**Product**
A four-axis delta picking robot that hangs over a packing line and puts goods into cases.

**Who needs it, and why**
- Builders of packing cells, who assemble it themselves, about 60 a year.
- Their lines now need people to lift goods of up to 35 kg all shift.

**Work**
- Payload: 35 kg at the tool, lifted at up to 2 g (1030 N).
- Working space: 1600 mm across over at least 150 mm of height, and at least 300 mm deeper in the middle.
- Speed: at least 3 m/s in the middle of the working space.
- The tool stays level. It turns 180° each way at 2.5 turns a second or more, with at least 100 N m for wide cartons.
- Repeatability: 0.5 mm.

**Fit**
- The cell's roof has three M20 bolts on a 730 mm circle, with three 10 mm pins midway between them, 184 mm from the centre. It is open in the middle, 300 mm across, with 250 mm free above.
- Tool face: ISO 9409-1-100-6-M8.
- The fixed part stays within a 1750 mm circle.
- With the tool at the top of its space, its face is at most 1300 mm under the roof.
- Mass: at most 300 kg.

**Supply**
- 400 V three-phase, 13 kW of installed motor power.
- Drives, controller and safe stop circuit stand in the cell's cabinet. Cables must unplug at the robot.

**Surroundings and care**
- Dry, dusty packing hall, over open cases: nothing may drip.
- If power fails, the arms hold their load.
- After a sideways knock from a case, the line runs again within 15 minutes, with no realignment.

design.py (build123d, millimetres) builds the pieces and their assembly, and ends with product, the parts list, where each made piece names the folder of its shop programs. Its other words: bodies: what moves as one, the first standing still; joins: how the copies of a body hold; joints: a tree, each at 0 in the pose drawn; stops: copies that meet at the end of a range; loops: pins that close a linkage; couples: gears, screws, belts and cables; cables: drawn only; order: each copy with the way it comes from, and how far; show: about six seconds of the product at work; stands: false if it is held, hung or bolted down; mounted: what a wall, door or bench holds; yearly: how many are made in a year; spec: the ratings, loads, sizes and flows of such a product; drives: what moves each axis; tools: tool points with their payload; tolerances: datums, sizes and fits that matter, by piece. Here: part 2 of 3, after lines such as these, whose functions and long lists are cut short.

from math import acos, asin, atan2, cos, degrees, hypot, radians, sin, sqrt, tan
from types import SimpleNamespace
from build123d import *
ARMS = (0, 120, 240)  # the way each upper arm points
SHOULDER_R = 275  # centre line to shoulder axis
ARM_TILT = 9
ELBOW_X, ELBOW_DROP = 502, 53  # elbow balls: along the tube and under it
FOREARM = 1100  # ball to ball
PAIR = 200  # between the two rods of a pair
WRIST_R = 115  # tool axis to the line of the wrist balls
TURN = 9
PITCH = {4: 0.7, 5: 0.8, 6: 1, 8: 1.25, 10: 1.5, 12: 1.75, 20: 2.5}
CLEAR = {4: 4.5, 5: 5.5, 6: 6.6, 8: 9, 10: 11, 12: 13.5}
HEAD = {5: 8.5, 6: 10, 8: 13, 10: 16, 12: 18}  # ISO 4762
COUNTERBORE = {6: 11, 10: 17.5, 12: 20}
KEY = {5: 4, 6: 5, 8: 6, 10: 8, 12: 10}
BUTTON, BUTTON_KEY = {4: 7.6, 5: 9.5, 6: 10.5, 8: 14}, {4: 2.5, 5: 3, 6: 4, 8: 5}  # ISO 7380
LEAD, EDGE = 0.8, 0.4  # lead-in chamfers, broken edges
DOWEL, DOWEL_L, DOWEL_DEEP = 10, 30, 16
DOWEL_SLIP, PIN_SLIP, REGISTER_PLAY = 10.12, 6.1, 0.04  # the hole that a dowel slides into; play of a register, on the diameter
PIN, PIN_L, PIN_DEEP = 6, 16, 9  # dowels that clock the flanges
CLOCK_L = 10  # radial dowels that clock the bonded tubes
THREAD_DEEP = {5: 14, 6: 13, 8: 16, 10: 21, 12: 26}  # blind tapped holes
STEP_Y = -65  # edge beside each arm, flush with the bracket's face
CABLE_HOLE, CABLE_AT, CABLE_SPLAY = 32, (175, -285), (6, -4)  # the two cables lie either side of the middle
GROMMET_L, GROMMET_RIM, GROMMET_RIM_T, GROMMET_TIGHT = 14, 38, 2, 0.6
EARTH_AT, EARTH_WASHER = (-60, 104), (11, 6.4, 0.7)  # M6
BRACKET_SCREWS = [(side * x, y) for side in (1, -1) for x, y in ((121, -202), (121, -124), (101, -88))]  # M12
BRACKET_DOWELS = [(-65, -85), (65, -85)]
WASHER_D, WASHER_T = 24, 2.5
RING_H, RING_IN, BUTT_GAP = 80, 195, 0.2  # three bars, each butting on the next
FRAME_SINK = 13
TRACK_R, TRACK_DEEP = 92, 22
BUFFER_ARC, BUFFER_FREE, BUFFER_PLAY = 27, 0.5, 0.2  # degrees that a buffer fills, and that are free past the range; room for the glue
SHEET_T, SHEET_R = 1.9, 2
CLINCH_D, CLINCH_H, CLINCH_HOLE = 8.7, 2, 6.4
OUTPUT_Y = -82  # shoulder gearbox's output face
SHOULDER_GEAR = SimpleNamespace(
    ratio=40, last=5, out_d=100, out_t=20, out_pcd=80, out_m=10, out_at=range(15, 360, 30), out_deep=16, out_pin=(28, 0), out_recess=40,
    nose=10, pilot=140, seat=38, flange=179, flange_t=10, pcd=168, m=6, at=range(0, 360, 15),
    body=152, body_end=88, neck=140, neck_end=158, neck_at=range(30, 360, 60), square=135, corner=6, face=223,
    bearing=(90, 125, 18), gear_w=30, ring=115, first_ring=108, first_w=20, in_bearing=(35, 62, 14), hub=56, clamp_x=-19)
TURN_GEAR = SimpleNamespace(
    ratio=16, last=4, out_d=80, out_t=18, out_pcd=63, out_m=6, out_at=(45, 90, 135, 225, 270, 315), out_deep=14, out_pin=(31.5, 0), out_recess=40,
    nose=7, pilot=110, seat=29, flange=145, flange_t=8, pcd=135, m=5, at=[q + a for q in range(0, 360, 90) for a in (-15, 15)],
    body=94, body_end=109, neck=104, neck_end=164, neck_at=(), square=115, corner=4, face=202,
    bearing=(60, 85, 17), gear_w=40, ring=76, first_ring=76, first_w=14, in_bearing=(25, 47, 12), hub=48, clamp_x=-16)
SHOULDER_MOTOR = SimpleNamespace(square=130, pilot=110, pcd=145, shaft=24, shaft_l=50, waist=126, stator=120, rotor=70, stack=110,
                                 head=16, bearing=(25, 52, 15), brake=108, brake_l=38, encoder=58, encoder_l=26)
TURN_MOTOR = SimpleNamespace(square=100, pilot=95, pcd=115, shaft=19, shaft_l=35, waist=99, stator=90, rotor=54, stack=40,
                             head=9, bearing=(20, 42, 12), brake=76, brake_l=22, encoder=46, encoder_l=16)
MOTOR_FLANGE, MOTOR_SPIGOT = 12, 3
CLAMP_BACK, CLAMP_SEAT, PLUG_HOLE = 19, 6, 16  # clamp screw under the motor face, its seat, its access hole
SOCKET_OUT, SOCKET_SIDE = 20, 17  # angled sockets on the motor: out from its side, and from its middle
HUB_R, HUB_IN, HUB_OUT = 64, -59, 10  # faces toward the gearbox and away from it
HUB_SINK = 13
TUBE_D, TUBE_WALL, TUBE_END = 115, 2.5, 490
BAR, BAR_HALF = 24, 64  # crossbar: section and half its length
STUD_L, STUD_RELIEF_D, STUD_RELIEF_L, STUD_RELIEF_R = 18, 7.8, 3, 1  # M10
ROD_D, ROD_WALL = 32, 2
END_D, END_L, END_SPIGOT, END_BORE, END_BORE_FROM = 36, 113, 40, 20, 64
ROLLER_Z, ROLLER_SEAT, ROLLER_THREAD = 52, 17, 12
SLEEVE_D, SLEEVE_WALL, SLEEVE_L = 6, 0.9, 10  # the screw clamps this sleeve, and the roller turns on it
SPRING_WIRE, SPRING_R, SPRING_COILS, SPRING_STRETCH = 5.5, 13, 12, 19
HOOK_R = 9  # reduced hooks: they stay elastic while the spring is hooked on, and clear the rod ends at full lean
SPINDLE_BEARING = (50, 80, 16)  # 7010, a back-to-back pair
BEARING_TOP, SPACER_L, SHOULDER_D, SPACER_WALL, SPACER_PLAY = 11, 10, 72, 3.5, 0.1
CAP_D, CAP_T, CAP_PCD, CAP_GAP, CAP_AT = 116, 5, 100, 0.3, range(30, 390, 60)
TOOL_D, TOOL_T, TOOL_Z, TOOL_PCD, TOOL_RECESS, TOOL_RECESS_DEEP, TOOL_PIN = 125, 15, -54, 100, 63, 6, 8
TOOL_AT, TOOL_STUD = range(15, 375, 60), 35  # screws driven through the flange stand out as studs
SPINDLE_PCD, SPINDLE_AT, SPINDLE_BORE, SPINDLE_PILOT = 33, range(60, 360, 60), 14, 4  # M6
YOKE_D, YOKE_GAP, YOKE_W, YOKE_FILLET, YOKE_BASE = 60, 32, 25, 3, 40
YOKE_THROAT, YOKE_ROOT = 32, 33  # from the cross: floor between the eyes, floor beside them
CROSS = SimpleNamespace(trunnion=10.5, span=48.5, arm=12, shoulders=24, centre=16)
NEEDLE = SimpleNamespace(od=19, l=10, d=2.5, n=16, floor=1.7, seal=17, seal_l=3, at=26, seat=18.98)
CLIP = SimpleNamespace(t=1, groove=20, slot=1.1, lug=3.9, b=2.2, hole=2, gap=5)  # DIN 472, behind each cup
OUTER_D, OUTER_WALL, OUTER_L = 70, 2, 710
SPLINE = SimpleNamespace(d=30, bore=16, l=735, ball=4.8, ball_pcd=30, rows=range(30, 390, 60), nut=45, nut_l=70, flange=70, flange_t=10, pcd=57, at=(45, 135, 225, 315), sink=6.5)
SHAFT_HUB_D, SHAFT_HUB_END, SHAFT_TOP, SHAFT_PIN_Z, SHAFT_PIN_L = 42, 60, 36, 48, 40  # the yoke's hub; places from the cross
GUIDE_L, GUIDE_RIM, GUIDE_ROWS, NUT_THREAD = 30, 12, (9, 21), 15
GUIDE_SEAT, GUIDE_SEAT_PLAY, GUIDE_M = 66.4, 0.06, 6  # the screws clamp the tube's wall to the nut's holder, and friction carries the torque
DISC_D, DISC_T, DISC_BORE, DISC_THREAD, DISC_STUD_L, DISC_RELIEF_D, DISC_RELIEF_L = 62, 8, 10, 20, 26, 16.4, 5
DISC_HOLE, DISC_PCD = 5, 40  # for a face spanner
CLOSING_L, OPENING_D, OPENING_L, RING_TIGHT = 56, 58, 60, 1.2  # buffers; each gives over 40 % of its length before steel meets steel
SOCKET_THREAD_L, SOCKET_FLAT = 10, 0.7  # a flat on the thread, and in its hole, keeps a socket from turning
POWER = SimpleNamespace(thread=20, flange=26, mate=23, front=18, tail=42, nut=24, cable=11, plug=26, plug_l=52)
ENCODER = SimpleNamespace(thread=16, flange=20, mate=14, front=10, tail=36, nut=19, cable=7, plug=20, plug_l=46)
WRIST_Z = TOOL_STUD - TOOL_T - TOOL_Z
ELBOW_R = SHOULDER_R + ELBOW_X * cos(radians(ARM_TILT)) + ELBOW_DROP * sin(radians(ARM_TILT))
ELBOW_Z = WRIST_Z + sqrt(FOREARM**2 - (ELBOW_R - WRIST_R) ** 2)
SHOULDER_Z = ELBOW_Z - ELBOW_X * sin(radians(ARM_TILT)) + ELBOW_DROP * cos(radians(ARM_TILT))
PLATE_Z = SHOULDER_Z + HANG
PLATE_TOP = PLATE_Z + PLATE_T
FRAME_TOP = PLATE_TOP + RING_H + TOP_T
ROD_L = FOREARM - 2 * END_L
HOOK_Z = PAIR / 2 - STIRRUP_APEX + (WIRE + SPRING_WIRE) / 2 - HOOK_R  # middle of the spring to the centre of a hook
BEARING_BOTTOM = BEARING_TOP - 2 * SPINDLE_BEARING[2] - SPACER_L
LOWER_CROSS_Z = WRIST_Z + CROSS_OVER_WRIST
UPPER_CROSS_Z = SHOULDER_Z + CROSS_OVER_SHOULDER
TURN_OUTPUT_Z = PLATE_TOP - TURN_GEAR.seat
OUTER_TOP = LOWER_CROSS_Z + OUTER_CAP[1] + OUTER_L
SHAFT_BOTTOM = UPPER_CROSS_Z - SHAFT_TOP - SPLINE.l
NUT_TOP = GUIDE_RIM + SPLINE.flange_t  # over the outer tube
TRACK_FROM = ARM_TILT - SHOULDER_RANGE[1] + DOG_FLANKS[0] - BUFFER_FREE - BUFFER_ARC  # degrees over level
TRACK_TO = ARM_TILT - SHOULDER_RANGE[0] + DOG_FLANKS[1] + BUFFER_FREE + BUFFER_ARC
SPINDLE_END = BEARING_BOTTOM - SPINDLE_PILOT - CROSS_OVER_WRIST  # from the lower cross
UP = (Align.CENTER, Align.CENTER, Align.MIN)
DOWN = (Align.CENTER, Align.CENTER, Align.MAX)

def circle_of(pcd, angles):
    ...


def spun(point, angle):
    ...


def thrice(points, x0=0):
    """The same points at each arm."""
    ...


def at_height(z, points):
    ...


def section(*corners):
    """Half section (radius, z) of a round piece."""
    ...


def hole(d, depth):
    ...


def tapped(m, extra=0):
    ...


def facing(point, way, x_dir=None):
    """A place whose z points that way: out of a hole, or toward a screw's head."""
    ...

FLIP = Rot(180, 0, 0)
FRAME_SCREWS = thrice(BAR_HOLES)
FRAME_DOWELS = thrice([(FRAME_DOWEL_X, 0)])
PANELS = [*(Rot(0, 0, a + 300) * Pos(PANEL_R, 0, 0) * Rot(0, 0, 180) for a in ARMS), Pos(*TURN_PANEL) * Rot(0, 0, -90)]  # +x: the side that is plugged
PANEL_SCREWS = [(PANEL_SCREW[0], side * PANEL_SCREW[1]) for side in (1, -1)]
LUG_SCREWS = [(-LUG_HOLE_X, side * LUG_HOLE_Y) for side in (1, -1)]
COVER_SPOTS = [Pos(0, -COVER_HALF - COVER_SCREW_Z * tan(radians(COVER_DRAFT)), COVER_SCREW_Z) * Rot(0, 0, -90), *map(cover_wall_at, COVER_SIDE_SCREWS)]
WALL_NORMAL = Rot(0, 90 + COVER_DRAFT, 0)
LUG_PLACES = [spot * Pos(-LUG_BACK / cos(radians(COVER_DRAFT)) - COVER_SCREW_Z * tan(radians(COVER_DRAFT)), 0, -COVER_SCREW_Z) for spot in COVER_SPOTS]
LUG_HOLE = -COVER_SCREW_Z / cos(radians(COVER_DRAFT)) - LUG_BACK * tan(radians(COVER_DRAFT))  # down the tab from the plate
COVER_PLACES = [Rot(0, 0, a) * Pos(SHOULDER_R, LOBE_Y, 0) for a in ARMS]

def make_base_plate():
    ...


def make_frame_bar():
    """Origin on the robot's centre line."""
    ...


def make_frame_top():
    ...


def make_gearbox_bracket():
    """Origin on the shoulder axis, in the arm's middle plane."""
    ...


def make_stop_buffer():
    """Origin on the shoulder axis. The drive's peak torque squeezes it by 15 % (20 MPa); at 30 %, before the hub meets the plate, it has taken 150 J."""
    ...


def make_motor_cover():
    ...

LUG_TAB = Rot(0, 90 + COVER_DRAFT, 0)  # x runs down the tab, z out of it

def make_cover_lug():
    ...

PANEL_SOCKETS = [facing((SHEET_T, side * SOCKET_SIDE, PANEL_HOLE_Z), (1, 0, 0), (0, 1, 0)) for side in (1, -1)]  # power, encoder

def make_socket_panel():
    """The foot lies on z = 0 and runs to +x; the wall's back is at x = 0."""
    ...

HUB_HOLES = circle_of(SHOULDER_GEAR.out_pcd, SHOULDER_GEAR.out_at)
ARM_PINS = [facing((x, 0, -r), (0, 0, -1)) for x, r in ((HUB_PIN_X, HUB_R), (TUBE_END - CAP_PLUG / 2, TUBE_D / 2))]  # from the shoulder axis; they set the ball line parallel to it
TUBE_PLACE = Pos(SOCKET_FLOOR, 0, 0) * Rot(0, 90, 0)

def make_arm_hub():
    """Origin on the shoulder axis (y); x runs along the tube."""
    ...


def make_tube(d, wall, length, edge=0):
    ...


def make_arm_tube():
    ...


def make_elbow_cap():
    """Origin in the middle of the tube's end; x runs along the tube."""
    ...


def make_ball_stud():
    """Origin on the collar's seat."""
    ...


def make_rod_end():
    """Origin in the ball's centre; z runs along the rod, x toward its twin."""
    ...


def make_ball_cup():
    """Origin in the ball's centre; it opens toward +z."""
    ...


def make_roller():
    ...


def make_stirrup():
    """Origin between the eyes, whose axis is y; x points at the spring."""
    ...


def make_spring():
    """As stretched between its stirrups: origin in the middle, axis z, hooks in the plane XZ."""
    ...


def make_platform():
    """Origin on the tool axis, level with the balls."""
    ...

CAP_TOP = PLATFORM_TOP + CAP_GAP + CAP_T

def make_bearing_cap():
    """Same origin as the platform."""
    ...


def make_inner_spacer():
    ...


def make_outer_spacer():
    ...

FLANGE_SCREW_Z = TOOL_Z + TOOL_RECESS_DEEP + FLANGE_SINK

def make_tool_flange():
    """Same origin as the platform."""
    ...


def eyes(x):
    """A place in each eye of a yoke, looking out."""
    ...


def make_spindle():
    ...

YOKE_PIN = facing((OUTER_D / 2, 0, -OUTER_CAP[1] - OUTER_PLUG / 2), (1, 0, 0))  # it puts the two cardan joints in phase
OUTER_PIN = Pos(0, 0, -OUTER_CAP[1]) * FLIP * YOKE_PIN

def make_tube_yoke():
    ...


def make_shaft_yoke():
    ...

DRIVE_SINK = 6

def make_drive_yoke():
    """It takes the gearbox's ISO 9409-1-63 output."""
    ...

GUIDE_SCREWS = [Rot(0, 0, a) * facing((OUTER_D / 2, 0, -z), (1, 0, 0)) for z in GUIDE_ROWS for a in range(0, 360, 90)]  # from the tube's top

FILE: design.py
def make_outer_tube():
    with BuildPart() as tube:
        add(make_tube(OUTER_D, OUTER_WALL, OUTER_L, EDGE))
        with Locations((0, 0, OUTER_L)):
            hole(GUIDE_SEAT, GUIDE_L + 1)
        with Locations(*[Pos(0, 0, OUTER_L) * place for place in GUIDE_SCREWS]):
            hole(CLEAR[GUIDE_M], 2 * OUTER_WALL)
        with Locations(OUTER_PIN):
            hole(PIN, CLOCK_L)
    return tube.part


NUT_SCREWS = circle_of(SPLINE.pcd, SPLINE.at)


def holder_section():
    body, rim, bore = (GUIDE_SEAT - GUIDE_SEAT_PLAY) / 2, OUTER_D / 2, (SPLINE.nut + REGISTER_PLAY) / 2
    return [(bore, -GUIDE_L), (body - LEAD, -GUIDE_L), (body, LEAD - GUIDE_L), (body, 0), (rim, 0), (rim, GUIDE_RIM), (bore + LEAD, GUIDE_RIM), (bore, GUIDE_RIM - LEAD)]


def make_nut_holder():
    """Origin on the outer tube's top."""
    with BuildPart() as holder:
        revolve(section(*holder_section()), Axis.Z)
        with Locations(*at_height(GUIDE_RIM, NUT_SCREWS)):
            tapped(6, NUT_THREAD - THREAD_DEEP[6])
        with Locations(*GUIDE_SCREWS):
            hole(GUIDE_M, OUTER_D / 4)
    return holder.part


def disc_section():
    r, stud, neck, bore = DISC_D / 2, DISC_THREAD / 2, DISC_RELIEF_D / 2, DISC_BORE / 2
    return [(bore, DISC_STUD_L), (stud - 2, DISC_STUD_L), (stud, DISC_STUD_L - 2), (stud, DISC_RELIEF_L), (neck, DISC_RELIEF_L, STUD_RELIEF_R), (neck, 0, STUD_RELIEF_R),
            (r - LEAD, 0), (r, -LEAD), (r, -DISC_T), (bore, -DISC_T)]


def make_stop_disc():
    """Origin on the spline shaft's end. The outer tube breathes through its bore."""
    with BuildPart() as disc:
        revolve(section(*disc_section()), Axis.Z)
        with Locations(*circle_of(DISC_PCD, (0, 180))):
            hole(DISC_HOLE, DISC_T)
    return disc.part


CLOSING_RING = (YOKE_D, (YOKE_D - SHAFT_HUB_D + RING_TIGHT) / 2, CLOSING_L)
OPENING_RING = (OPENING_D, (OPENING_D - SPLINE.nut + RING_TIGHT) / 2, OPENING_L)
RING_HOLE_Z = YOKE_BASE + CLOSING_L - SHAFT_PIN_Z


def make_closing_buffer():
    with BuildPart() as ring:
        add(make_tube(*CLOSING_RING))
        with Locations((0, 0, RING_HOLE_Z)):
            Cylinder(CLEAR[10] / 2, 2 * YOKE_D, rotation=(0, 90, 0), mode=Mode.SUBTRACT)  # the shaft's pin goes in through it
    return ring.part


def make_opening_buffer():
    return make_tube(*OPENING_RING)


# ================================================================ Bought: ball spline
BALL_ROWS = circle_of(SPLINE.ball_pcd, SPLINE.rows)


def make_spline_shaft():
    """Origin on its lower end. It is ordered with that end tapped and the other reamed across, central within 0.05, so that the pin slides in."""
    with BuildPart() as shaft:
        add(make_tube(SPLINE.d, (SPLINE.d - SPLINE.bore) / 2, SPLINE.l, EDGE))
        with Locations(*BALL_ROWS):
            Cylinder(SPLINE.ball / 2, SPLINE.l, align=UP, mode=Mode.SUBTRACT)
        with Locations(FLIP):
            hole(DISC_THREAD, DISC_STUD_L + 2 * PITCH[DISC_THREAD])
        with Locations((0, 0, SPLINE.l + SHAFT_TOP - SHAFT_PIN_Z)):
            Cylinder(DOWEL_SLIP / 2, YOKE_D, rotation=(0, 90, 0), mode=Mode.SUBTRACT)
    return shaft.part


def make_spline_nut():
    """Origin on top of its flange."""
    bore, body, end = SPLINE.d / 2 + 0.3, SPLINE.nut / 2, -SPLINE.nut_l
    with BuildPart() as nut:
        revolve(section((bore, 0), (SPLINE.flange / 2, 0), (SPLINE.flange / 2, -SPLINE.flange_t), (body, -SPLINE.flange_t), (body, end + LEAD), (body - LEAD, end), (bore, end)), Axis.Z)
        with Locations(*at_height(end / 2, BALL_ROWS)):
            Cylinder(SPLINE.ball / 2, 0.7 * SPLINE.nut_l)
        with Locations(*NUT_SCREWS):
            hole(CLEAR[6], SPLINE.flange_t)
            hole(COUNTERBORE[6] - 0.4, SPLINE.sink)
    return nut.part


# ================================================================ Bought: gearboxes. Origin on the output face, z toward the motor; gears at their pitch circles
def stations(gear):
    """Where the parts of a gearbox lie along its axis."""
    width = gear.bearing[2]
    ring = gear.out_t + width
    planets = gear.body_end + 12
    wall = planets + gear.first_w + 4
    return SimpleNamespace(ring=ring, rear=ring + gear.gear_w, end=ring + gear.gear_w + width, planets=planets, wall=wall, room=wall + gear.in_bearing[2] + 4,
                           sun=gear.ring / (gear.last - 1), first_sun=gear.first_ring / (gear.ratio / gear.last - 1))


def make_gear_housing(gear):
    s, seat, seal = stations(gear), gear.bearing[1] / 2, gear.out_d / 2 + 10
    back = gear.seat + gear.flange_t
    with BuildPart() as housing:
        revolve(section((seal, gear.nose), (gear.pilot / 2 - LEAD, gear.nose), (gear.pilot / 2, gear.nose + LEAD), (gear.pilot / 2, gear.seat), (gear.flange / 2, gear.seat), (gear.flange / 2, back),
                        (gear.body / 2, back), (gear.body / 2, gear.body_end), (gear.first_ring / 2, gear.body_end), (gear.first_ring / 2, s.end), (seat, s.end), (seat, s.rear), (gear.ring / 2, s.rear),
                        (gear.ring / 2, s.ring), (seat, s.ring), (seat, gear.out_t), (seal, gear.out_t)), Axis.Z)
        with Locations(*at_height(back, circle_of(gear.pcd, gear.at))):
            hole(CLEAR[gear.m], gear.flange_t)
    return housing.part


MOTOR_AT = (45, 135, 225, 315)


def clamp_place(gear, y):
    return facing((gear.clamp_x, y, gear.face - CLAMP_BACK), (0, -1, 0))


def make_gear_adapter(gear, motor):
    s = stations(gear)
    with BuildPart() as adapter:
        with Locations((0, 0, gear.body_end)):
            Cylinder(gear.neck / 2, gear.neck_end - gear.body_end, align=UP)
        chamfer(adapter.edges().sort_by(Axis.Z)[0], 2)
        with BuildSketch(Plane.XY.offset(gear.neck_end)) as block:
            Rectangle(gear.square, gear.square)
            chamfer(block.vertices(), gear.corner)
        extrude(amount=gear.face - gear.neck_end)
        revolve(section((0, gear.body_end), (gear.first_ring / 2, gear.body_end), (gear.first_ring / 2, s.wall), (gear.in_bearing[1] / 2, s.wall), (gear.in_bearing[1] / 2, s.room - 4),
                        (gear.in_bearing[0] / 2 + 0.5, s.room - 4), (gear.in_bearing[0] / 2 + 0.5, s.room), (gear.hub / 2 + 6, s.room), (gear.hub / 2 + 6, gear.face - 5),
                        (motor.pilot / 2, gear.face - 5), (motor.pilot / 2, gear.face), (0, gear.face)), Axis.Z, mode=Mode.SUBTRACT)
        with Locations(*at_height(gear.face, circle_of(motor.pcd, MOTOR_AT))):
            hole(8, 18)
        with Locations(clamp_place(gear, -gear.square / 2)):
            hole(PLUG_HOLE, gear.square / 2)
        with Locations((gear.clamp_x, -gear.neck / 2, gear.neck_end)):
            Box(10, 16, 14, align=DOWN, mode=Mode.SUBTRACT)  # index notch
        with Locations(*at_height(gear.face, circle_of(motor.pilot, MOTOR_AT))):
            hole(14, 5)  # reliefs at the adapter plate's screws
        for x, y in circle_of(gear.neck - HEAD[6], gear.neck_at):  # the unit's own screws, sunk in flutes
            with Locations((x, y, gear.body_end + 2 * HEAD[6])):
                Cylinder(HEAD[6] / 2 + 2, gear.neck_end - gear.body_end - 2 * HEAD[6], align=UP, mode=Mode.SUBTRACT)
                Cylinder(HEAD[6] / 2 - 0.1, 6, align=UP)
    return adapter.part


def make_gear_output(gear):
    """Output flange, planet carrier and its four planets."""
    s, planet = stations(gear), (gear.ring - stations(gear).sun) / 2
    with BuildPart() as output:
        revolve(section((0, 6), (gear.out_recess / 2, 6), (gear.out_recess / 2, 0), (gear.out_d / 2 - LEAD, 0), (gear.out_d / 2, LEAD), (gear.out_d / 2, gear.out_t - 1), (gear.bearing[0] / 2, gear.out_t - 1),
                        (gear.bearing[0] / 2, s.end - 1), (s.sun / 2 + 0.1, s.end - 1), (s.sun / 2 + 0.1, s.ring), (0, s.ring)), Axis.Z)
        with BuildSketch(Plane.XY.offset(s.ring + 3)):
            with PolarLocations((s.sun + planet) / 2, 4):
                Circle(planet / 2 + 1.5)
        extrude(amount=gear.gear_w - 6, mode=Mode.SUBTRACT)
        with Locations((0, 0, s.ring + gear.gear_w / 2)), PolarLocations((s.sun + planet) / 2, 4):
            Cylinder(planet / 2 - 0.2, gear.gear_w - 8)
            Cylinder(planet / 5, gear.gear_w)
        with Locations(*[Pos(*p) * FLIP for p in circle_of(gear.out_pcd, gear.out_at)]):
            hole(gear.out_m, gear.out_deep)
        with Locations(Pos(*gear.out_pin) * FLIP):
            hole(PIN_SLIP, PIN_L / 2)  # the gearbox is ordered with its pin hole reamed over size, so that the dowel slides in
    return output.part


def make_gear_first_stage(gear):
    """First-stage planets on their carrier, with the sun of the second stage."""
    s, planet = stations(gear), (gear.first_ring - stations(gear).first_sun) / 2
    with BuildPart() as stage:
        revolve(section((0, s.ring + 0.5), (s.sun / 2, s.ring + 0.5), (s.sun / 2, gear.body_end + 2), (gear.first_ring / 2 - 5, gear.body_end + 2), (gear.first_ring / 2 - 5, s.planets - 1), (0, s.planets - 1)), Axis.Z)
        with Locations((0, 0, s.planets + gear.first_w)), PolarLocations((s.first_sun + planet) / 2, 3):
            Cylinder(planet / 2 - 0.2, gear.first_w, align=DOWN)
            Cylinder(planet / 5, gear.first_w + 2, align=DOWN)
    return stage.part


def make_gear_input(gear, motor):
    """First sun and the slit hub that clamps the motor's shaft."""
    s, top, floor = stations(gear), gear.face - 7, gear.face - motor.shaft_l - 1
    with BuildPart() as hub:
        revolve(section((0, s.planets - 0.5), (s.first_sun / 2, s.planets - 0.5), (s.first_sun / 2, s.wall - 2), (gear.in_bearing[0] / 2, s.wall - 2), (gear.in_bearing[0] / 2, top - 24), (gear.hub / 2, top - 24),
                        (gear.hub / 2, top), (motor.shaft / 2 + LEAD, top), (motor.shaft / 2, top - LEAD), (motor.shaft / 2, floor), (0, floor)), Axis.Z)
        with Locations((0, 0, top)):
            Box(gear.hub, 2, 28, align=(Align.MAX, Align.CENTER, Align.MAX), mode=Mode.SUBTRACT)
        with Locations(clamp_place(gear, -CLAMP_SEAT)):
            Cylinder(COUNTERBORE[6] / 2, gear.hub, align=UP, mode=Mode.SUBTRACT)
            hole(CLEAR[6], CLAMP_SEAT)
            hole(6, gear.hub)
    return hub.part


def make_gear_seal(gear):
    """Radial lip seal, drawn free: the lip is tight on the output flange."""
    r = gear.out_d / 2
    with BuildPart() as seal:
        revolve(section((r + 10, gear.nose + 1), (r + 10, gear.nose + 9), (r + 8, gear.nose + 9), (r + 8, gear.nose + 3), (r + 3, gear.nose + 3), (r + 3, gear.nose + 8), (r - 0.5, gear.nose + 7), (r + 1, gear.nose + 1)), Axis.Z)
    return seal.part


def make_access_plug():
    with BuildPart() as plug:
        revolve(section((0, -6), (PLUG_HOLE / 2, -6), (PLUG_HOLE / 2, 0), (12.5, 0), (12.5, 1), (11.5, 2), (5, 2), (5, -3), (0, -3)), Axis.Z)
    return plug.part


def make_bearing(size, taper=False):
    """A unit's own bearing in one piece: both rings and what rolls between them."""
    d, od, width = size
    pitch, ring = (d + od) / 4, (od - d) / 8
    with BuildPart() as bearing:
        lean = 0.5 * ring * taper
        revolve(section((d / 2 + 0.03, 0), (d / 2 + ring + lean, 0), (d / 2 + ring - lean, width), (d / 2 + 0.03, width)), Axis.Z)
        revolve(section((od / 2, 0), (od / 2, width), (od / 2 - ring - lean, width), (od / 2 - ring + lean, 0)), Axis.Z)
        with Locations((0, 0, width / 2)), PolarLocations(pitch, 18 if taper else 9):
            if taper:
                Cylinder(1.1 * ring, 0.7 * width, rotation=(0, -degrees(atan2(2 * lean, width)), 0))
            else:
                Sphere(1.15 * ring)
    return bearing.part


# ================================================================ Bought: servo motors. Origin on the flange's face, the shaft toward -z
def motor_stations(motor):
    wall = motor.bearing[2] + 5
    stack = wall + 2 + motor.head
    shield = stack + motor.stack + motor.head + 2
    brake = shield + motor.bearing[2]
    return SimpleNamespace(wall=wall, stack=stack, shield=shield, brake=brake, encoder=brake + motor.brake_l, end=brake + motor.brake_l + motor.encoder_l + 4)


def motor_outline(motor):
    with BuildSketch() as body:
        Rectangle(motor.square, motor.square)
        Rectangle(motor.waist, motor.waist, rotation=45, mode=Mode.INTERSECT)
    return body.sketch


def motor_socket(motor, side):
    """Mouth of the power (1) or encoder (-1) socket, which looks toward the flange."""
    return Pos(-motor.square / 2 - SOCKET_OUT, side * SOCKET_SIDE, motor_stations(motor).end - 45) * FLIP


def make_motor_housing(motor):
    s, seat, shaft = motor_stations(motor), motor.bearing[1] / 2, motor.bearing[0] / 2 + 0.5
    with BuildPart() as housing:
        with BuildSketch():
            RectangleRounded(motor.square, motor.square, 6)
            with Locations(*circle_of(motor.pcd, MOTOR_AT)):
                Circle(CLEAR[8] / 2, mode=Mode.SUBTRACT)
        extrude(amount=MOTOR_FLANGE)
        extrude(motor_outline(motor), s.brake)
        Cylinder(motor.pilot / 2, MOTOR_SPIGOT, align=DOWN)
        revolve(section((0, -MOTOR_SPIGOT), (shaft, -MOTOR_SPIGOT), (shaft, 5), (seat, 5), (seat, s.wall), (motor.stator / 2, s.wall), (motor.stator / 2, s.shield), (seat, s.shield), (seat, s.brake), (0, s.brake)),
                Axis.Z, mode=Mode.SUBTRACT)
    return housing.part


def make_motor_cap(motor):
    """Rear cap over brake and encoder, with the two angled sockets."""
    s = motor_stations(motor)
    with BuildPart() as cap:
        extrude(Pos(0, 0, s.brake) * motor_outline(motor), s.end - s.brake)
        chamfer(cap.edges().group_by(Axis.Z)[-1], 3)
        for side, socket in ((1, POWER), (-1, ENCODER)):
            with Locations(motor_socket(motor, side)):
                Cylinder(socket.mate / 2, 38, align=DOWN)
                with Locations((0, 0, -26)):
                    Cylinder(socket.mate / 2 - 1, SOCKET_OUT + 4, rotation=(0, 90, 0), align=UP)
        with Locations((0, 0, s.end - 3)):
            hole(motor.brake + 4, s.end - 3 - s.brake)
    return cap.part


def make_motor_stator(motor):
    s, bore, r = motor_stations(motor), motor.rotor / 2 + 0.8, motor.stator / 2
    top = s.stack + motor.stack
    with BuildPart() as stator:
        revolve(section((bore, s.stack), (bore + 3, s.stack), (bore + 3, s.stack - motor.head, 4), (r - 4, s.stack - motor.head, 4), (r - 4, s.stack), (r, s.stack),
                        (r, top), (r - 4, top), (r - 4, top + motor.head, 4), (bore + 3, top + motor.head, 4), (bore + 3, top), (bore, top)), Axis.Z)
    return stator.part


def make_motor_rotor(motor):
    s, journal, r = motor_stations(motor), motor.bearing[0] / 2, motor.rotor / 2
    with BuildPart() as rotor:
        revolve(section((0, -motor.shaft_l), (motor.shaft / 2 - LEAD, -motor.shaft_l), (motor.shaft / 2, LEAD - motor.shaft_l), (motor.shaft / 2, 0), (journal, 0), (journal, s.stack), (r, s.stack),
                        (r, s.stack + motor.stack), (journal, s.stack + motor.stack), (journal, s.encoder - 1), (4, s.encoder - 1), (4, s.encoder + 10), (0, s.encoder + 10)), Axis.Z)
    return rotor.part


def make_motor_brake(motor):
    s, bore, r = motor_stations(motor), motor.bearing[0] / 2 + 0.1, motor.brake / 2
    with BuildPart() as brake:
        revolve(section((bore, s.brake), (r, s.brake), (r, s.brake + 3), (r - 6, s.brake + 3), (r - 6, s.brake + 7), (r, s.brake + 7), (r, s.encoder), (bore, s.encoder)), Axis.Z)
    return brake.part


def make_motor_encoder(motor):
    s = motor_stations(motor)
    with BuildPart() as encoder:
        revolve(section((4.1, s.encoder), (motor.encoder / 2, s.encoder), (motor.encoder / 2, s.encoder + motor.encoder_l), (0, s.encoder + motor.encoder_l), (0, s.encoder + 11), (4.1, s.encoder + 11)), Axis.Z)
    return encoder.part


# ================================================================ Bought: plugs, bearings, fasteners
PLUG_GRIP = 12


def make_cable_plug(kind):
    """Origin on the socket's mouth; the cable leaves toward +z."""
    r = kind.plug / 2
    with BuildPart() as plug:
        revolve(section((0, 0), (kind.mate / 2, 0), (kind.mate / 2, -PLUG_GRIP), (r, -PLUG_GRIP), (r, 6), (r - 1.5, 7), (r - 1.5, kind.plug_l - 22), (kind.cable / 2 + 2, kind.plug_l - PLUG_GRIP), (0, kind.plug_l - PLUG_GRIP)), Axis.Z)
    return plug.part


def make_panel_socket(kind):
    """A closed backshell covers the contacts; its gland grips the cable and its screen."""
    r, flat = kind.mate / 2, kind.thread / 2 - SOCKET_FLAT
    with BuildPart() as socket:
        revolve(section((0, -kind.tail), (kind.cable / 2 + 1.5, -kind.tail), (flat - 0.1, 4 - kind.tail), (flat - 0.1, -SOCKET_THREAD_L), (kind.thread / 2, -SOCKET_THREAD_L), (kind.thread / 2, 0),
                        (kind.flange / 2, 0), (kind.flange / 2, 4), (r, 4), (r, kind.front), (r - 1.5, kind.front), (r - 1.5, 5), (0, 5)), Axis.Z)
        with Locations((flat, 0, 0)):
            Box(2, kind.thread, SOCKET_THREAD_L, align=(Align.MIN, Align.CENTER, Align.MAX), mode=Mode.SUBTRACT)
        with Locations((r - 1.5, 0, 5)):
            Box(2, 2, kind.front - 5, align=UP)  # key
    return socket.part


def make_lock_nut(kind):
    with BuildPart() as nut:
        with BuildSketch():
            RegularPolygon(kind.nut / 2, 6, major_radius=False, rotation=30)
            Circle(kind.thread / 2, mode=Mode.SUBTRACT)
        extrude(amount=3)
    return nut.part


def make_spindle_bearing_ring(outer):
    """7010: the outer ring carries the balls and seals."""
    d, od, width = SPINDLE_BEARING
    pitch, ball = (d + od) / 4, 4.4
    with BuildPart() as ring:
        low, high = (pitch + 2.8, od / 2) if outer else (d / 2, pitch - 2.8)
        with Locations((0, 0, width)):
            Cylinder(high, width, align=DOWN)
            hole(2 * low, width)
        chamfer(ring.edges().filter_by(GeomType.CIRCLE).group_by(SortBy.RADIUS)[-1 if outer else 0], 1)
        with Locations((0, 0, width / 2)):
            if outer:
                with PolarLocations(pitch, 16):
                    Sphere(ball)
            else:
                Torus(pitch, ball + 0.04, mode=Mode.SUBTRACT)
        for z in (1, width - 2) if outer else ():
            revolve(section((pitch - 2.7, z), (low + 1, z), (low + 1, z + 1), (pitch - 2.7, z + 1)), Axis.Z)
    return ring.part


def make_cross():
    with BuildPart() as cross:
        Sphere(CROSS.centre / 2)
        for rotation in ((90, 0, 0), (0, 90, 0)):
            Cylinder(CROSS.arm / 2, CROSS.shoulders, rotation=rotation)
            Cylinder(CROSS.trunnion / 2, CROSS.span, rotation=rotation)
        chamfer(cross.edges().filter_by(lambda edge: edge.center().length > CROSS.span / 2 - LEAD), LEAD)
    return cross.part


def make_needle_bearing():
    """Closed end on z = 0, with its needles and the lip seal on its mouth."""
    r, bore, middle, top = NEEDLE.od / 2, CROSS.trunnion / 2 + 0.02, (CROSS.trunnion + NEEDLE.d) / 2, NEEDLE.l + NEEDLE.seal_l
    race, needle_l = middle + NEEDLE.d / 2, NEEDLE.l - NEEDLE.floor - EDGE
    with BuildPart() as cup:
        revolve(section((0, 0), (r, 0, EDGE), (r, NEEDLE.l, EDGE), (NEEDLE.seal / 2, NEEDLE.l), (NEEDLE.seal / 2, top, 1), (bore, top), (middle, NEEDLE.l), (race, NEEDLE.l),
                        (race, NEEDLE.floor), (0, NEEDLE.floor)), Axis.Z)
        with Locations((0, 0, (NEEDLE.l + NEEDLE.floor) / 2)), PolarLocations(middle + 0.03, NEEDLE.n):
            Cylinder(NEEDLE.d / 2, needle_l)
    return cup.part


def make_circlip():
    """As sprung into its groove; it thins toward its lugs."""
    outer = CLIP.groove / 2
    reach, across = outer - CLIP.lug + CLIP.hole, CLIP.gap / 2 + CLIP.hole
    turn = asin(across / reach)
    with BuildPart() as clip:
        with BuildSketch():
            Circle(outer + CLIP.b)
            with Locations((0, -0.2 * CLIP.b)):
                Circle(outer - 0.8 * CLIP.b, mode=Mode.SUBTRACT)
            with Locations(Rot(0, 0, degrees(turn)) * Pos(-CLIP.gap / 4, -outer)):
                Rectangle(2 * CLIP.hole + CLIP.gap / 2, 2 * CLIP.lug)
            mirror(about=Plane.YZ)
            Circle(outer, mode=Mode.INTERSECT)
            Rectangle(CLIP.gap, 2 * outer, align=(Align.CENTER, Align.MAX), mode=Mode.SUBTRACT)
            with Locations(*[(side * across, -reach * cos(turn)) for side in (1, -1)]):
                Circle(CLIP.hole / 2, mode=Mode.SUBTRACT)
        extrude(amount=CLIP.t)
    return clip.part


def make_grommet():
    """Drawn free; origin on the plate's underside. It is slit to each cable, and grips them."""
    r, (x, y) = (CABLE_HOLE + GROMMET_TIGHT) / 2, CABLE_SPLAY
    with BuildPart() as grommet:
        revolve(section((0, -GROMMET_RIM_T), (GROMMET_RIM / 2, -GROMMET_RIM_T), (GROMMET_RIM / 2, 0), (r, 0), (r, GROMMET_L - 2), (r - 1, GROMMET_L), (0, GROMMET_L)), Axis.Z)
        for side, kind in ((1, POWER), (-1, ENCODER)):
            with Locations((side * x, side * y, GROMMET_L)):
                hole(kind.cable, GROMMET_L + GROMMET_RIM_T)
    return grommet.part


def make_earth_washer():
    d, bore, t = EARTH_WASHER
    return make_tube(d, (d - bore) / 2, t)


def make_screw(m, length, head="cap"):
    """ISO 4762 cap or ISO 7380 button head screw."""
    r, tip = m / 2, 0.6
    if head == "cap":
        rim, top, key = HEAD[m] / 2, m, KEY[m]
        corners = [(rim, 0), (rim, 0.9 * top), (rim - 0.1 * top, top)]
    else:
        rim, top, key = BUTTON[m] / 2, 0.55 * m, BUTTON_KEY[m]
        corners = [(rim, 0), (rim, 0.15 * top), (0.8 * rim, 0.65 * top), (0.5 * rim, top)]
    with BuildPart() as screw:
        revolve(section((0, -length), (r - tip, -length), (r, tip - length), (r, 0), *corners, (0, top)), Axis.Z)
        with BuildSketch(Plane.XY.offset(top)):
            RegularPolygon(key / 2, 6, major_radius=False)
        extrude(amount=-0.55 * top, mode=Mode.SUBTRACT)
    return screw.part


def make_dowel(d, length):
    with BuildPart() as dowel:
        Cylinder(d / 2, length, align=UP)
        chamfer(dowel.edges().filter_by(GeomType.CIRCLE), d / 10)
    return dowel.part


def make_clinch_nut():
    with BuildPart() as nut:
        revolve(section((2.5, -0.9), (CLINCH_HOLE / 2, -0.9), (CLINCH_HOLE / 2, 0), (CLINCH_D / 2, 0), (CLINCH_D / 2, CLINCH_H), (2.5, CLINCH_H)), Axis.Z)
    return nut.part


# ================================================================ Places
def within(outer, inner):
    return [a * b for a in outer for b in inner]


def spots(z, points):
    return [Pos(x, y, z) for x, y in points]


SHOULDERS = [Rot(0, 0, a) * Pos(SHOULDER_R, 0, SHOULDER_Z) for a in ARMS]
UPPER_ARMS = within(SHOULDERS, [Rot(0, -ARM_TILT, 0)])
ON_OUTPUT = Pos(0, OUTPUT_Y, 0) * Rot(90, 0, 0)
GEARBOXES = within(SHOULDERS, [ON_OUTPUT])
OUTPUTS = within(UPPER_ARMS, [ON_OUTPUT])
MOTORS = within(GEARBOXES, [Pos(0, 0, SHOULDER_GEAR.face)])
TURN_GEARBOX = Pos(0, 0, TURN_OUTPUT_Z)
TURN_MOTOR_AT = TURN_GEARBOX * Pos(0, 0, TURN_GEAR.face) * Rot(0, 0, -90)
COVERS = within([Pos(0, 0, PLATE_Z)], COVER_PLACES)
LUGS = within(COVERS, LUG_PLACES)
FRAME_PANELS = within([Pos(0, 0, PLATE_TOP)], PANELS)
BUFFERS = within(SHOULDERS, [Pos(0, STEP_Y - TRACK_DEEP, 0) * Rot(-90, 0, 0) * Rot(0, 0, -a) for a in (TRACK_TO, TRACK_FROM + BUFFER_ARC)])
PLATFORM = Pos(0, 0, WRIST_Z)
TOOL = PLATFORM * Rot(0, 0, TURN)
DOWN_THE_ROD = Vector(WRIST_R - ELBOW_R, 0, WRIST_Z - ELBOW_Z).normalized()
RODS = [Rot(0, 0, a) * facing((ELBOW_R, side * PAIR / 2, ELBOW_Z), DOWN_THE_ROD, (0, -side, 0)) for a in ARMS for side in (-1, 1)]
ROD_ENDS = within(RODS, [Location(), Pos(0, 0, FOREARM) * FLIP])  # elbow, wrist
ROLLERS = within(ROD_ENDS, [facing((0, side * ROLLER_SEAT, ROLLER_Z), (0, side, 0)) for side in (1, -1)])
SPRINGS = [ROD_ENDS[4 * i + end] * Pos(PAIR / 2, 0, ROLLER_Z) * Rot(0, -90, 0) for i in range(3) for end in (0, 1)]
DRIVE_YOKE = Pos(0, 0, UPPER_CROSS_Z) * Rot(0, 0, TURN) * FLIP
SHAFT_YOKE = Pos(0, 0, UPPER_CROSS_Z) * Rot(0, 0, TURN + 90)
TUBE_YOKE = Pos(0, 0, LOWER_CROSS_Z) * Rot(0, 0, TURN + 90) * FLIP
SPINDLE = Pos(0, 0, LOWER_CROSS_Z) * Rot(0, 0, TURN)
YOKES = [DRIVE_YOKE, SHAFT_YOKE, TUBE_YOKE, SPINDLE]
GUIDE = Pos(0, 0, OUTER_TOP) * Rot(0, 0, TURN + 90)
CLOCK_PINS = [*within(UPPER_ARMS, ARM_PINS), TUBE_YOKE * YOKE_PIN]
SHAFT_END = Pos(0, 0, SHAFT_BOTTOM) * Rot(0, 0, TURN + 90)
SPINDLE_BEARINGS = [PLATFORM * Pos(0, 0, z) for z in (BEARING_BOTTOM, BEARING_TOP - SPINDLE_BEARING[2])]
SPACERS = PLATFORM * Pos(0, 0, BEARING_BOTTOM + SPINDLE_BEARING[2])


def gear_bearings(gear):
    return [Pos(0, 0, gear.out_t), Pos(0, 0, stations(gear).end) * FLIP]

def motor_bearings(motor):
    return [Pos(0, 0, 5), Pos(0, 0, motor_stations(motor).shield)]


def motor_plugs(side):
    return [*within(MOTORS, [motor_socket(SHOULDER_MOTOR, side)]), TURN_MOTOR_AT * motor_socket(TURN_MOTOR, side)]


def copies(places, piece):
    return [place * piece for place in places]


if __name__ == "__main__":
    sg, sm, tg, tm = SHOULDER_GEAR, SHOULDER_MOTOR, TURN_GEAR, TURN_MOTOR
    assembly = Compound(children=[
        Pos(0, 0, PLATE_Z) * make_base_plate(),  # Base plate-1
        *copies([Pos(0, 0, PLATE_TOP) * Rot(0, 0, a) for a in ARMS], make_frame_bar()),  # Frame bar
        Pos(0, 0, PLATE_TOP + RING_H) * make_frame_top(),  # Frame top-1
        *copies(spots(FRAME_TOP - FRAME_SINK, FRAME_SCREWS), make_screw(12, 120)),  # Frame screw
        *copies([*spots(PLATE_Z - DOWEL_L / 2, thrice(BRACKET_DOWELS, SHOULDER_R)), *spots(PLATE_TOP - DOWEL_L / 2, FRAME_DOWELS), *spots(PLATE_TOP + RING_H - DOWEL_L / 2, FRAME_DOWELS)], make_dowel(DOWEL, DOWEL_L)),  # Dowel
        *copies(SHOULDERS, make_gearbox_bracket()),  # Gearbox bracket
        *copies(spots(PLATE_TOP, thrice(BRACKET_SCREWS, SHOULDER_R)), make_tube(WASHER_D, (WASHER_D - 13) / 2, WASHER_T)),  # Bracket washer
        *copies(spots(PLATE_TOP + WASHER_T, thrice(BRACKET_SCREWS, SHOULDER_R)), make_screw(12, 70)),  # Bracket screw
        *copies(BUFFERS, make_stop_buffer()),  # Stop buffer
        *copies([Rot(0, 0, a) * Pos(*CABLE_AT, PLATE_Z) for a in ARMS], make_grommet()),  # Cable grommet
        Pos(*EARTH_AT, PLATE_TOP) * make_earth_washer(),  # Earth washer-1
        Pos(*EARTH_AT, PLATE_TOP + EARTH_WASHER[2]) * make_screw(6, 12),  # Earth screw-1
        *copies(GEARBOXES, make_gear_housing(sg)),  # Shoulder gearbox housing
        *copies(GEARBOXES, make_gear_adapter(sg, sm)),  # Shoulder gearbox adapter
        *copies(OUTPUTS, make_gear_output(sg)),  # Shoulder gearbox output
        *copies(GEARBOXES, make_gear_first_stage(sg)),  # Shoulder gearbox first stage
        *copies(GEARBOXES, make_gear_input(sg, sm)),  # Shoulder gearbox input
        *copies(within(GEARBOXES, gear_bearings(sg)), make_bearing(sg.bearing, taper=True)),  # Shoulder gearbox output bearing
        *copies(within(GEARBOXES, [Pos(0, 0, stations(sg).wall)]), make_bearing(sg.in_bearing)),  # Shoulder gearbox input bearing
        *copies(GEARBOXES, make_gear_seal(sg)),  # Shoulder gearbox seal
        *copies(within(GEARBOXES, spots(sg.seat + sg.flange_t, circle_of(sg.pcd, sg.at))), make_screw(6, 20)),  # Shoulder gearbox screw
        *copies(MOTORS, make_motor_housing(sm)),  # Shoulder motor housing
        *copies(MOTORS, make_motor_cap(sm)),  # Shoulder motor cap
        *copies(MOTORS, make_motor_stator(sm)),  # Shoulder motor stator
        *copies(MOTORS, make_motor_rotor(sm)),  # Shoulder motor rotor
        *copies(within(MOTORS, motor_bearings(sm)), make_bearing(sm.bearing)),  # Shoulder motor bearing
        *copies(MOTORS, make_motor_brake(sm)),  # Shoulder motor brake
        *copies(MOTORS, make_motor_encoder(sm)),  # Shoulder motor encoder
        TURN_GEARBOX * make_gear_housing(tg),  # Rotation gearbox housing-1
        TURN_GEARBOX * make_gear_adapter(tg, tm),  # Rotation gearbox adapter-1
        TURN_GEARBOX * Rot(0, 0, TURN) * make_gear_output(tg),  # Rotation gearbox output-1
        TURN_GEARBOX * make_gear_first_stage(tg),  # Rotation gearbox first stage-1
        TURN_GEARBOX * make_gear_input(tg, tm),  # Rotation gearbox input-1
        *copies(within([TURN_GEARBOX], gear_bearings(tg)), make_bearing(tg.bearing, taper=True)),  # Rotation gearbox output bearing
        TURN_GEARBOX * Pos(0, 0, stations(tg).wall) * make_bearing(tg.in_bearing),  # Rotation gearbox input bearing-1
        TURN_GEARBOX * make_gear_seal(tg),  # Rotation gearbox seal-1
        *copies(spots(PLATE_TOP + tg.flange_t, circle_of(tg.pcd, tg.at)), make_screw(5, 20)),  # Rotation gearbox screw
        TURN_MOTOR_AT * make_motor_housing(tm),  # Rotation motor housing-1
        TURN_MOTOR_AT * make_motor_cap(tm),  # Rotation motor cap-1
        TURN_MOTOR_AT * make_motor_stator(tm),  # Rotation motor stator-1
        TURN_MOTOR_AT * make_motor_rotor(tm),  # Rotation motor rotor-1
        *copies(within([TURN_MOTOR_AT], motor_bearings(tm)), make_bearing(tm.bearing)),  # Rotation motor bearing
        TURN_MOTOR_AT * make_motor_brake(tm),  # Rotation motor brake-1
        TURN_MOTOR_AT * make_motor_encoder(tm),  # Rotation motor encoder-1
        *copies([*within(MOTORS, spots(MOTOR_FLANGE, circle_of(sm.pcd, MOTOR_AT))), *within([TURN_MOTOR_AT], spots(MOTOR_FLANGE, circle_of(tm.pcd, MOTOR_AT)))], make_screw(8, 25)),  # Motor screw
        *copies([*within(GEARBOXES, [clamp_place(sg, -CLAMP_SEAT)]), TURN_GEARBOX * clamp_place(tg, -CLAMP_SEAT)], make_screw(6, 20)),  # Clamp screw
        *copies([*within(GEARBOXES, [clamp_place(sg, -sg.square / 2)]), TURN_GEARBOX * clamp_place(tg, -tg.square / 2)], make_access_plug()),  # Access plug
        *copies(motor_plugs(1), make_cable_plug(POWER)),  # Power plug
        *copies(motor_plugs(-1), make_cable_plug(ENCODER)),  # Encoder plug
        *copies(FRAME_PANELS, make_socket_panel()),  # Socket panel
        *copies(within(FRAME_PANELS, spots(SHEET_T, PANEL_SCREWS)), make_screw(5, 12, "button")),  # Panel screw
        *copies(within(FRAME_PANELS, PANEL_SOCKETS[:1]), make_panel_socket(POWER)),  # Power socket
        *copies(within(FRAME_PANELS, PANEL_SOCKETS[1:]), make_panel_socket(ENCODER)),  # Encoder socket
        *copies(within(FRAME_PANELS, [PANEL_SOCKETS[0] * Pos(0, 0, -SHEET_T) * FLIP]), make_lock_nut(POWER)),  # Power socket nut
        *copies(within(FRAME_PANELS, [PANEL_SOCKETS[1] * Pos(0, 0, -SHEET_T) * FLIP]), make_lock_nut(ENCODER)),  # Encoder socket nut
        *copies(LUGS, make_cover_lug()),  # Cover lug
        *copies(within(LUGS, [LUG_TAB * Pos(LUG_HOLE, 0, 0)]), make_clinch_nut()),  # Lug nut
        *copies(within(LUGS, [p * FLIP for p in spots(-SHEET_T, LUG_SCREWS)]), make_screw(5, 12, "button")),  # Lug screw
        COVERS[0] * (cover := make_motor_cover()),  # Clear motor cover-1
        *copies(COVERS[1:], cover),  # Motor cover
        *copies(within(COVERS, within(COVER_SPOTS, [WALL_NORMAL])), make_screw(5, 12, "button")),  # Cover screw
        *copies(UPPER_ARMS, make_arm_hub()),  # Arm hub
        *copies(within(UPPER_ARMS, [facing((x, HUB_OUT - HUB_SINK, z), (0, 1, 0)) for x, z in HUB_HOLES]), make_screw(10, 90)),  # Hub screw
        *copies([*within(OUTPUTS, [Pos(*sg.out_pin, -PIN_DEEP)]), TURN_GEARBOX * Rot(0, 0, TURN) * Pos(*tg.out_pin, -PIN_DEEP), SPINDLE * Pos(SPINDLE_PCD / 2, 0, SPINDLE_END - PIN_L / 2)], make_dowel(PIN, PIN_L)),  # Flange dowel
        *copies(within(UPPER_ARMS, [TUBE_PLACE]), make_arm_tube()),  # Arm tube
        *copies(within(CLOCK_PINS, [FLIP]), make_dowel(PIN, CLOCK_L)),  # Tube dowel
        *copies(within(UPPER_ARMS, [Pos(TUBE_END, 0, 0)]), make_elbow_cap()),  # Elbow cap
        *copies([*within(UPPER_ARMS, [facing((ELBOW_X, side * BAR_HALF, -ELBOW_DROP), (0, side, 0)) for side in (-1, 1)]),
                 *[PLATFORM * Rot(0, 0, a) * facing((WRIST_R, side * BAR_HALF, 0), (0, side, 0)) for a in ARMS for side in (-1, 1)]], make_ball_stud()),  # Ball stud
        *copies(within(RODS, [Pos(0, 0, END_L)]), make_tube(ROD_D, ROD_WALL, ROD_L)),  # Forearm tube
        *copies(ROD_ENDS, make_rod_end()),  # Rod end
        *copies(within(ROD_ENDS, [Rot(0, 90, 0)]), make_ball_cup()),  # Ball cup
        *copies(ROLLERS, make_roller()),  # Roller
        *copies(ROLLERS, make_tube(SLEEVE_D, SLEEVE_WALL, SLEEVE_L)),  # Roller sleeve
        *copies(within(ROLLERS, [Pos(0, 0, SLEEVE_L)]), make_screw(4, 20, "button")),  # Roller screw, thread lock
        *copies(within(ROD_ENDS, [Pos(0, 0, ROLLER_Z)]), make_stirrup()),  # Stirrup
        *copies(SPRINGS, make_spring()),  # Spring
        PLATFORM * make_platform(),  # Platform-1
        PLATFORM * make_bearing_cap(),  # Bearing cap-1
        *copies(within([PLATFORM], spots(CAP_TOP, circle_of(CAP_PCD, CAP_AT))), make_screw(6, 16)),  # Cap screw, thread lock
        *copies(SPINDLE_BEARINGS, make_spindle_bearing_ring(outer=True)),  # Spindle bearing outer ring
        *copies(SPINDLE_BEARINGS, make_spindle_bearing_ring(outer=False)),  # Spindle bearing inner ring
        SPACERS * make_outer_spacer(),  # Outer spacer-1
        SPACERS * make_inner_spacer(),  # Inner spacer-1
        SPINDLE * make_spindle(),  # Spindle-1
        TOOL * make_tool_flange(),  # Tool flange-1
        *copies(within([TOOL], [p * FLIP for p in spots(FLANGE_SCREW_Z, circle_of(SPINDLE_PCD, SPINDLE_AT))]), make_screw(6, 16)),  # Flange screw, thread lock
        *copies(within([TOOL], spots(TOOL_Z + TOOL_T, circle_of(TOOL_PCD, TOOL_AT))), make_screw(8, TOOL_STUD, "button")),  # Tool stud, thread lock
        DRIVE_YOKE * make_drive_yoke(),  # Drive yoke-1
        *copies(within([DRIVE_YOKE], spots(-YOKE_ROOT - DRIVE_SINK, circle_of(tg.out_pcd, tg.out_at))), make_screw(6, 16)),  # Yoke screw, thread lock
        SHAFT_YOKE * make_shaft_yoke(),  # Shaft yoke-1
        TUBE_YOKE * make_tube_yoke(),  # Tube yoke-1
        *copies([DRIVE_YOKE, SPINDLE], make_cross()),  # Cross
        *copies(within(YOKES, within(eyes(NEEDLE.at), [FLIP])), make_needle_bearing()),  # Needle bearing
        *copies(within(YOKES, eyes(NEEDLE.at)), make_circlip()),  # Circlip
        GUIDE * Pos(0, 0, -OUTER_L) * make_outer_tube(),  # Outer tube-1
        GUIDE * make_nut_holder(),  # Nut holder-1
        *copies(within([GUIDE], GUIDE_SCREWS), make_screw(GUIDE_M, 10, "button")),  # Guide screw, thread lock
        GUIDE * Pos(0, 0, NUT_TOP) * make_spline_nut(),  # Spline nut-1
        *copies(within([GUIDE], spots(NUT_TOP - SPLINE.sink, NUT_SCREWS)), make_screw(6, 16)),  # Nut screw, thread lock
        SHAFT_END * make_spline_shaft(),  # Spline shaft-1
        SHAFT_YOKE * facing((-SHAFT_PIN_L / 2, 0, -SHAFT_PIN_Z), (1, 0, 0)) * make_dowel(DOWEL, SHAFT_PIN_L),  # Shaft pin-1
        SHAFT_END * make_stop_disc(),  # Stop disc-1
        SHAFT_YOKE * Pos(0, 0, -YOKE_BASE - CLOSING_L) * make_closing_buffer(),  # Closing buffer-1
        GUIDE * Pos(0, 0, -GUIDE_L - OPENING_L) * make_opening_buffer(),  # Opening buffer-1
    ])


# ================================================================ Product
def n(piece, *numbers):
    return [f"{piece}-{k}" for k in numbers]


def share(piece, each, i):
    """The copies that belong to the i-th arm, rod or yoke."""
    return n(piece, *range(each * i + 1, each * (i + 1) + 1))


def xyz(place, point=(0, 0, 0)):
    return [round(v, 4) for v in (place * Pos(*point)).position]


def way(place, direction=(0, 0, 1)):
    return [round(v, 6) for v in (place * Pos(*direction)).position - place.position]


def made(folder, material, finish):
    return {"folder": folder, "material": material, "finish": finish}


def bought(name, material, finish, grams, threads=()):
    return {"bought": name, "material": material, "finish": finish, "grams": grams, **({"threads": list(threads)} if threads else {})}


def thread(d, start, end, male=False, pitch=None):
    return {"male": male, "d": d, "pitch": pitch or PITCH[d], "from": list(start), "to": list(end)}


def gearbox(prefix, name, gear, motor, grams):
    clamp = (gear.clamp_x, gear.hub / 3, gear.face - CLAMP_BACK)
    parts = {"housing": ("steel", "#2323b4 paint", ()),
             "adapter": ("aluminium", "#f0f0f0 paint", [thread(8, (x, y, gear.face), (x, y, gear.face - 18)) for x, y in circle_of(motor.pcd, MOTOR_AT)]),
             "output": ("steel", "ground steel", [thread(gear.out_m, (x, y, 0), (x, y, gear.out_deep)) for x, y in circle_of(gear.out_pcd, gear.out_at)]),
             "first stage": ("steel", "blackened steel", ()), "input": ("steel", "ground steel", [thread(6, (clamp[0], 1, clamp[2]), clamp)]),
             "output bearing": ("bearing steel", "ground steel", ()), "input bearing": ("bearing steel", "ground steel", ()), "seal": ("rubber FKM", "black rubber", ())}
    return {f"{prefix} gearbox {part}": bought(name, material, finish, g, threads) for (part, (material, finish, threads)), g in zip(parts.items(), grams)}


def servo(prefix, name, grams):
    parts = {"housing": ("aluminium", "#26282b paint"), "cap": ("aluminium", "#26282b paint"), "stator": ("electrical steel and copper", "copper"), "rotor": ("steel and magnets", "ground steel"),
             "bearing": ("bearing steel", "ground steel"), "brake": ("steel", "zinc steel"), "encoder": ("aluminium and plastics", "green plastic")}
    return {f"{prefix} motor {part}": bought(name, material, finish, g) for (part, (material, finish)), g in zip(parts.items(), grams)}


def socket_pieces(prefix, name, kind, grams, nut_grams):
    return {f"{prefix} socket": bought(name, "brass, nickel plated", "nickel", grams, [thread(kind.thread, (0, 0, 0), (0, 0, -SOCKET_THREAD_L), True, 1.5)]),
            f"{prefix} socket nut": bought(f"back nut of the {prefix.lower()} panel socket, M{kind.thread}x1.5", "brass", "nickel", nut_grams, [thread(kind.thread, (0, 0, 0), (0, 0, 3), pitch=1.5)])}


ALU, STAINLESS, ACETAL = "aluminium 6061-T6", "stainless steel 303", "acetal (POM)"
YOKE_STEEL = "stainless steel 420"  # bar bought quenched and tempered (1.4021+QT800), and cut as sold
URETHANE = "TPU"
GREY, DARK = "#555555 anodised aluminium", "#3a3735 anodised aluminium"
BALL_SPLINE = f"high-torque ball spline {SPLINE.d} x {SPLINE.l}, hollow shaft, sealed flanged nut, light preload, 366 N m dynamic, 513 N m static"
CROSS_SIZE = f"cardan cross {NEEDLE.od} x {2 * NEEDLE.at}"
COUPLING = "panel socket with closed backshell, cable gland and screen clamp, IP67"
SPINDLE_PAIR = "sealed angular contact ball bearing 7010-2RS, 50 x 80 x 16"
SPRING_FREE = round(2 * (HOOK_Z + HOOK_R) + SPRING_WIRE - SPRING_STRETCH)

PIECES = {
    "Base plate": made("base_plate", ALU, GREY),
    "Frame bar": made("frame_bar", ALU, DARK),
    "Frame top": made("frame_top", ALU, "#4a4846 anodised aluminium"),
    "Gearbox bracket": made("gearbox_bracket", ALU, DARK),
    "Stop buffer": made("stop_buffer", URETHANE, "black rubber"),  # 64 Shore D
    "Motor cover": made("motor_cover", "PC", "white plastic"),
    "Clear motor cover": made("motor_cover", "PC", "clear"),
    "Cover lug": made("cover_lug", "stainless steel 304", "stainless steel"),
    "Socket panel": made("socket_panel", "stainless steel 304", "stainless steel"),
    "Arm hub": made("arm_hub", ALU, GREY),
    "Arm tube": made("arm_tube", ALU, GREY),
    "Elbow cap": made("elbow_cap", ALU, DARK),
    "Ball stud": made("ball_stud", "stainless steel 420", "polished stainless steel"),  # hardened right through; goes in with thread lock at 40 N m
    "Rod end": made("rod_end", "aluminium 7075-T6", GREY),
    "Ball cup": made("ball_cup", "phenolic laminate", "#3a3a3a plastic"),  # fine-weave bearing grade with graphite; it runs dry
    "Roller": made("roller", ACETAL, "#8f8fc0 plastic"),
    "Stirrup": made("stirrup", "stainless spring steel 301", "stainless steel"),
    "Platform": made("platform", ALU, "#625e59 anodised aluminium"),
    "Bearing cap": made("bearing_cap", ALU, GREY),
    "Inner spacer": made("inner_spacer", STAINLESS, "stainless steel"),
    "Outer spacer": made("outer_spacer", STAINLESS, "stainless steel"),
    "Spindle": made("spindle", YOKE_STEEL, "stainless steel"),
    "Tool flange": made("tool_flange", "aluminium 7075-T6", GREY),
    "Drive yoke": made("drive_yoke", YOKE_STEEL, "stainless steel"),
    "Shaft yoke": made("shaft_yoke", YOKE_STEEL, "stainless steel"),
    "Tube yoke": made("tube_yoke", YOKE_STEEL, "stainless steel"),
    "Outer tube": made("outer_tube", ALU, GREY),
    "Nut holder": made("nut_holder", "aluminium 7075-T6", GREY),
    "Stop disc": made("stop_disc", STAINLESS, "stainless steel"),  # goes in with thread lock
    "Closing buffer": made("closing_buffer", URETHANE, "black rubber"),  # 95 Shore A
    "Opening buffer": made("opening_buffer", URETHANE, "black rubber"),  # 95 Shore A
    "Spline shaft": bought(BALL_SPLINE, "hardened steel", "ground steel", 2600, [thread(DISC_THREAD, (0, 0, 0), (0, 0, DISC_STUD_L + 2 * PITCH[DISC_THREAD]))]),
    "Spline nut": bought(BALL_SPLINE, "hardened steel", "ground steel", 650),
    "Forearm tube": bought(f"carbon fibre tube {ROD_D} x {ROD_D - 2 * ROD_WALL} x {ROD_L}, roll-wrapped", "carbon fibre", "#5c5c60 carbon fibre", 255),
    "Spring": bought(f"extension spring, close wound, reduced hooks, stainless, wire {SPRING_WIRE}, outside {2 * SPRING_R + SPRING_WIRE}, free length {SPRING_FREE}, 38 N/mm, initial tension 180 N",
                     "stainless spring steel 301", "stainless steel", 200),
    **gearbox("Shoulder", "planetary gearbox size 050, high-torque flange output, two stages, 40:1, 700 N m rated, 1100 N m peak, 5000 rpm", SHOULDER_GEAR, SHOULDER_MOTOR, (5200, 3600, 4800, 1300, 750, 640, 160, 30)),
    **gearbox("Rotation", "planetary gearbox size 025, flange output, two stages, 16:1, 200 N m rated, 350 N m peak, 6000 rpm", TURN_GEAR, TURN_MOTOR, (2000, 1500, 1600, 550, 380, 290, 80, 20)),
    **servo("Shoulder", "servo motor 400 V 4 kW, 13 N m rated, 39 N m peak, 3000 rpm, with 24 V brake 18 N m and absolute encoder", (2100, 800, 5400, 3300, 130, 1500, 150)),
    **servo("Rotation", "servo motor 400 V 1 kW, 3.2 N m rated, 9.6 N m peak, 3000 rpm, with 24 V brake 4.5 N m and absolute encoder", (950, 450, 1200, 850, 70, 500, 80)),
    **socket_pieces("Power", f"circular connector M23, 6 pins keyed, {COUPLING}, 630 V, 30 A", POWER, 95, 4.5),
    **socket_pieces("Encoder", f"circular connector M12, 8 pins keyed, {COUPLING}, 30 V, 2 A", ENCODER, 40, 2.5),
    "Power plug": bought("circular cable plug M23, 6 pins keyed, 630 V, 30 A", "zinc, nickel plated", "nickel", 90),
    "Encoder plug": bought("circular cable plug M12, 8 pins keyed, 30 V, 2 A", "zinc, nickel plated", "nickel", 35),
    "Access plug": bought("hole plug 16, nylon", "PA6", "white plastic", 2),
    "Cable grommet": bought("slit rubber grommet for a 32 mm hole, cables 11 and 7", "rubber EPDM", "black rubber", 14),
    "Earth washer": bought("serrated lock washer M6, DIN 6798 A, stainless", "stainless steel", "stainless steel", 0.4),
    "Roller sleeve": bought("spacer sleeve M4, 6 x 4.2 x 10, stainless", "stainless steel", "stainless steel", 1.1),
    "Spindle bearing outer ring": bought(SPINDLE_PAIR, "bearing steel", "ground steel", 170),
    "Spindle bearing inner ring": bought(SPINDLE_PAIR, "bearing steel", "ground steel", 88),
    "Cross": bought(f"{CROSS_SIZE}, forged in one piece, case-hardened and ground", "case-hardened steel", "ground steel", 68),
    "Needle bearing": bought(f"machined needle cup {NEEDLE.od} x {NEEDLE.l} of the {CROSS_SIZE}, lip seal, greased for life, 10 kN static", "case-hardened steel", "bright steel", 17),
    "Circlip": {**bought(f"bore circlip DIN 472 {NEEDLE.od} x {CLIP.t}, groove {CLIP.groove} x {CLIP.slot}", "spring steel", "blackened spring steel", 0.8), "flexible": True},
    **{piece: {"bought": size} for piece, size in {"Dowel": "ISO2338 10x30", "Flange dowel": "ISO2338 6x16", "Tube dowel": "ISO2338 6x10", "Shaft pin": "ISO2338 10x40"}.items()},
    "Lug nut": {"bought": "CLINCH M5", "material": "hardened stainless steel", "finish": "stainless steel"},  # the precipitation-hardened type, made for stainless sheet
    **{piece: {"bought": size, "finish": "blackened steel"} for piece, size in {
        "Frame screw": "ISO4762 M12x120", "Hub screw": "ISO4762 M10x90", "Clamp screw": "ISO4762 M6x20", "Motor screw": "ISO4762 M8x25"}.items()},
    "Nut screw, thread lock": {"bought": "ISO4762 M6x16", "finish": "zinc steel"},  # class 12.9, at 14 N m
    "Yoke screw, thread lock": {"bought": "ISO4762 M6x16", "finish": "zinc steel"},  # class 12.9, zinc flake, at 14 N m
    "Flange screw, thread lock": {"bought": "ISO4762 M6x16", "finish": "zinc steel"},  # class 12.9, zinc flake, at 9 N m; they clamp the inner rings
    # The cap screws clamp the outer rings at 2 N m
    **{piece: {"bought": size, "finish": "stainless steel"} for piece, size in {
        "Bracket washer": "ISO7089 M12", "Bracket screw": "ISO4762 M12x70", "Shoulder gearbox screw": "ISO4762 M6x20", "Rotation gearbox screw": "ISO4762 M5x20",
        "Earth screw": "ISO4762 M6x12", "Cap screw, thread lock": "ISO4762 M6x16", "Tool stud, thread lock": "ISO7380 M8x35",
        "Roller screw, thread lock": "ISO7380 M4x20", "Panel screw": "ISO7380 M5x12", "Lug screw": "ISO7380 M5x12", "Cover screw": "ISO7380 M5x12",
        "Guide screw, thread lock": "ISO7380 M6x10"}.items()},
}
PIECES["Ball stud"]["threads"] = [thread(10, (0, 0, -STUD_RELIEF_L), (0, 0, -STUD_L), True)]
PIECES["Stop disc"]["threads"] = [thread(DISC_THREAD, (0, 0, DISC_RELIEF_L), (0, 0, DISC_STUD_L), True)]
PIECES["Elbow cap"]["threads"] = [thread(10, (ELBOW_X - TUBE_END, s * BAR_HALF, -ELBOW_DROP), (ELBOW_X - TUBE_END, s * (BAR_HALF - THREAD_DEEP[10]), -ELBOW_DROP)) for s in (1, -1)]
PIECES["Platform"]["threads"] = [thread(10, (*spun((WRIST_R, s * BAR_HALF), a), 0), (*spun((WRIST_R, s * (BAR_HALF - THREAD_DEEP[10])), a), 0)) for a in ARMS for s in (1, -1)]

ROD_NAMES = [f"rod {i}{side}" for i in (1, 2, 3) for side in "ab"]
LINK_NAMES = [f"{end} spring {i}" for i in (1, 2, 3) for end in ("elbow", "wrist")]
DRIVES = [("Shoulder", i, f"shoulder {i + 1}", GEARBOXES[i], SHOULDER_GEAR) for i in range(3)] + [("Rotation", 0, "rotation", TURN_GEARBOX, TURN_GEAR)]


def link_ends(k):
    """Numbers of the two rod ends that the k-th spring joins."""
    first = 4 * (k // 2) + k % 2 + 1
    return first, first + 2


def rod_copies(r):
    return [f"Forearm tube-{r + 1}", *share("Rod end", 2, r), *share("Ball cup", 2, r), *share("Roller", 4, r), *share("Roller sleeve", 4, r), *share("Roller screw, thread lock", 4, r)]


def eye_copies(y):
    return [*share("Needle bearing", 2, y), *share("Circlip", 2, y)]


def gearbox_copies(prefix, i):
    return [*(f"{prefix} gearbox {part}-{i + 1}" for part in ("housing", "adapter", "output", "first stage", "input", "input bearing", "seal")), *share(f"{prefix} gearbox output bearing", 2, i)]
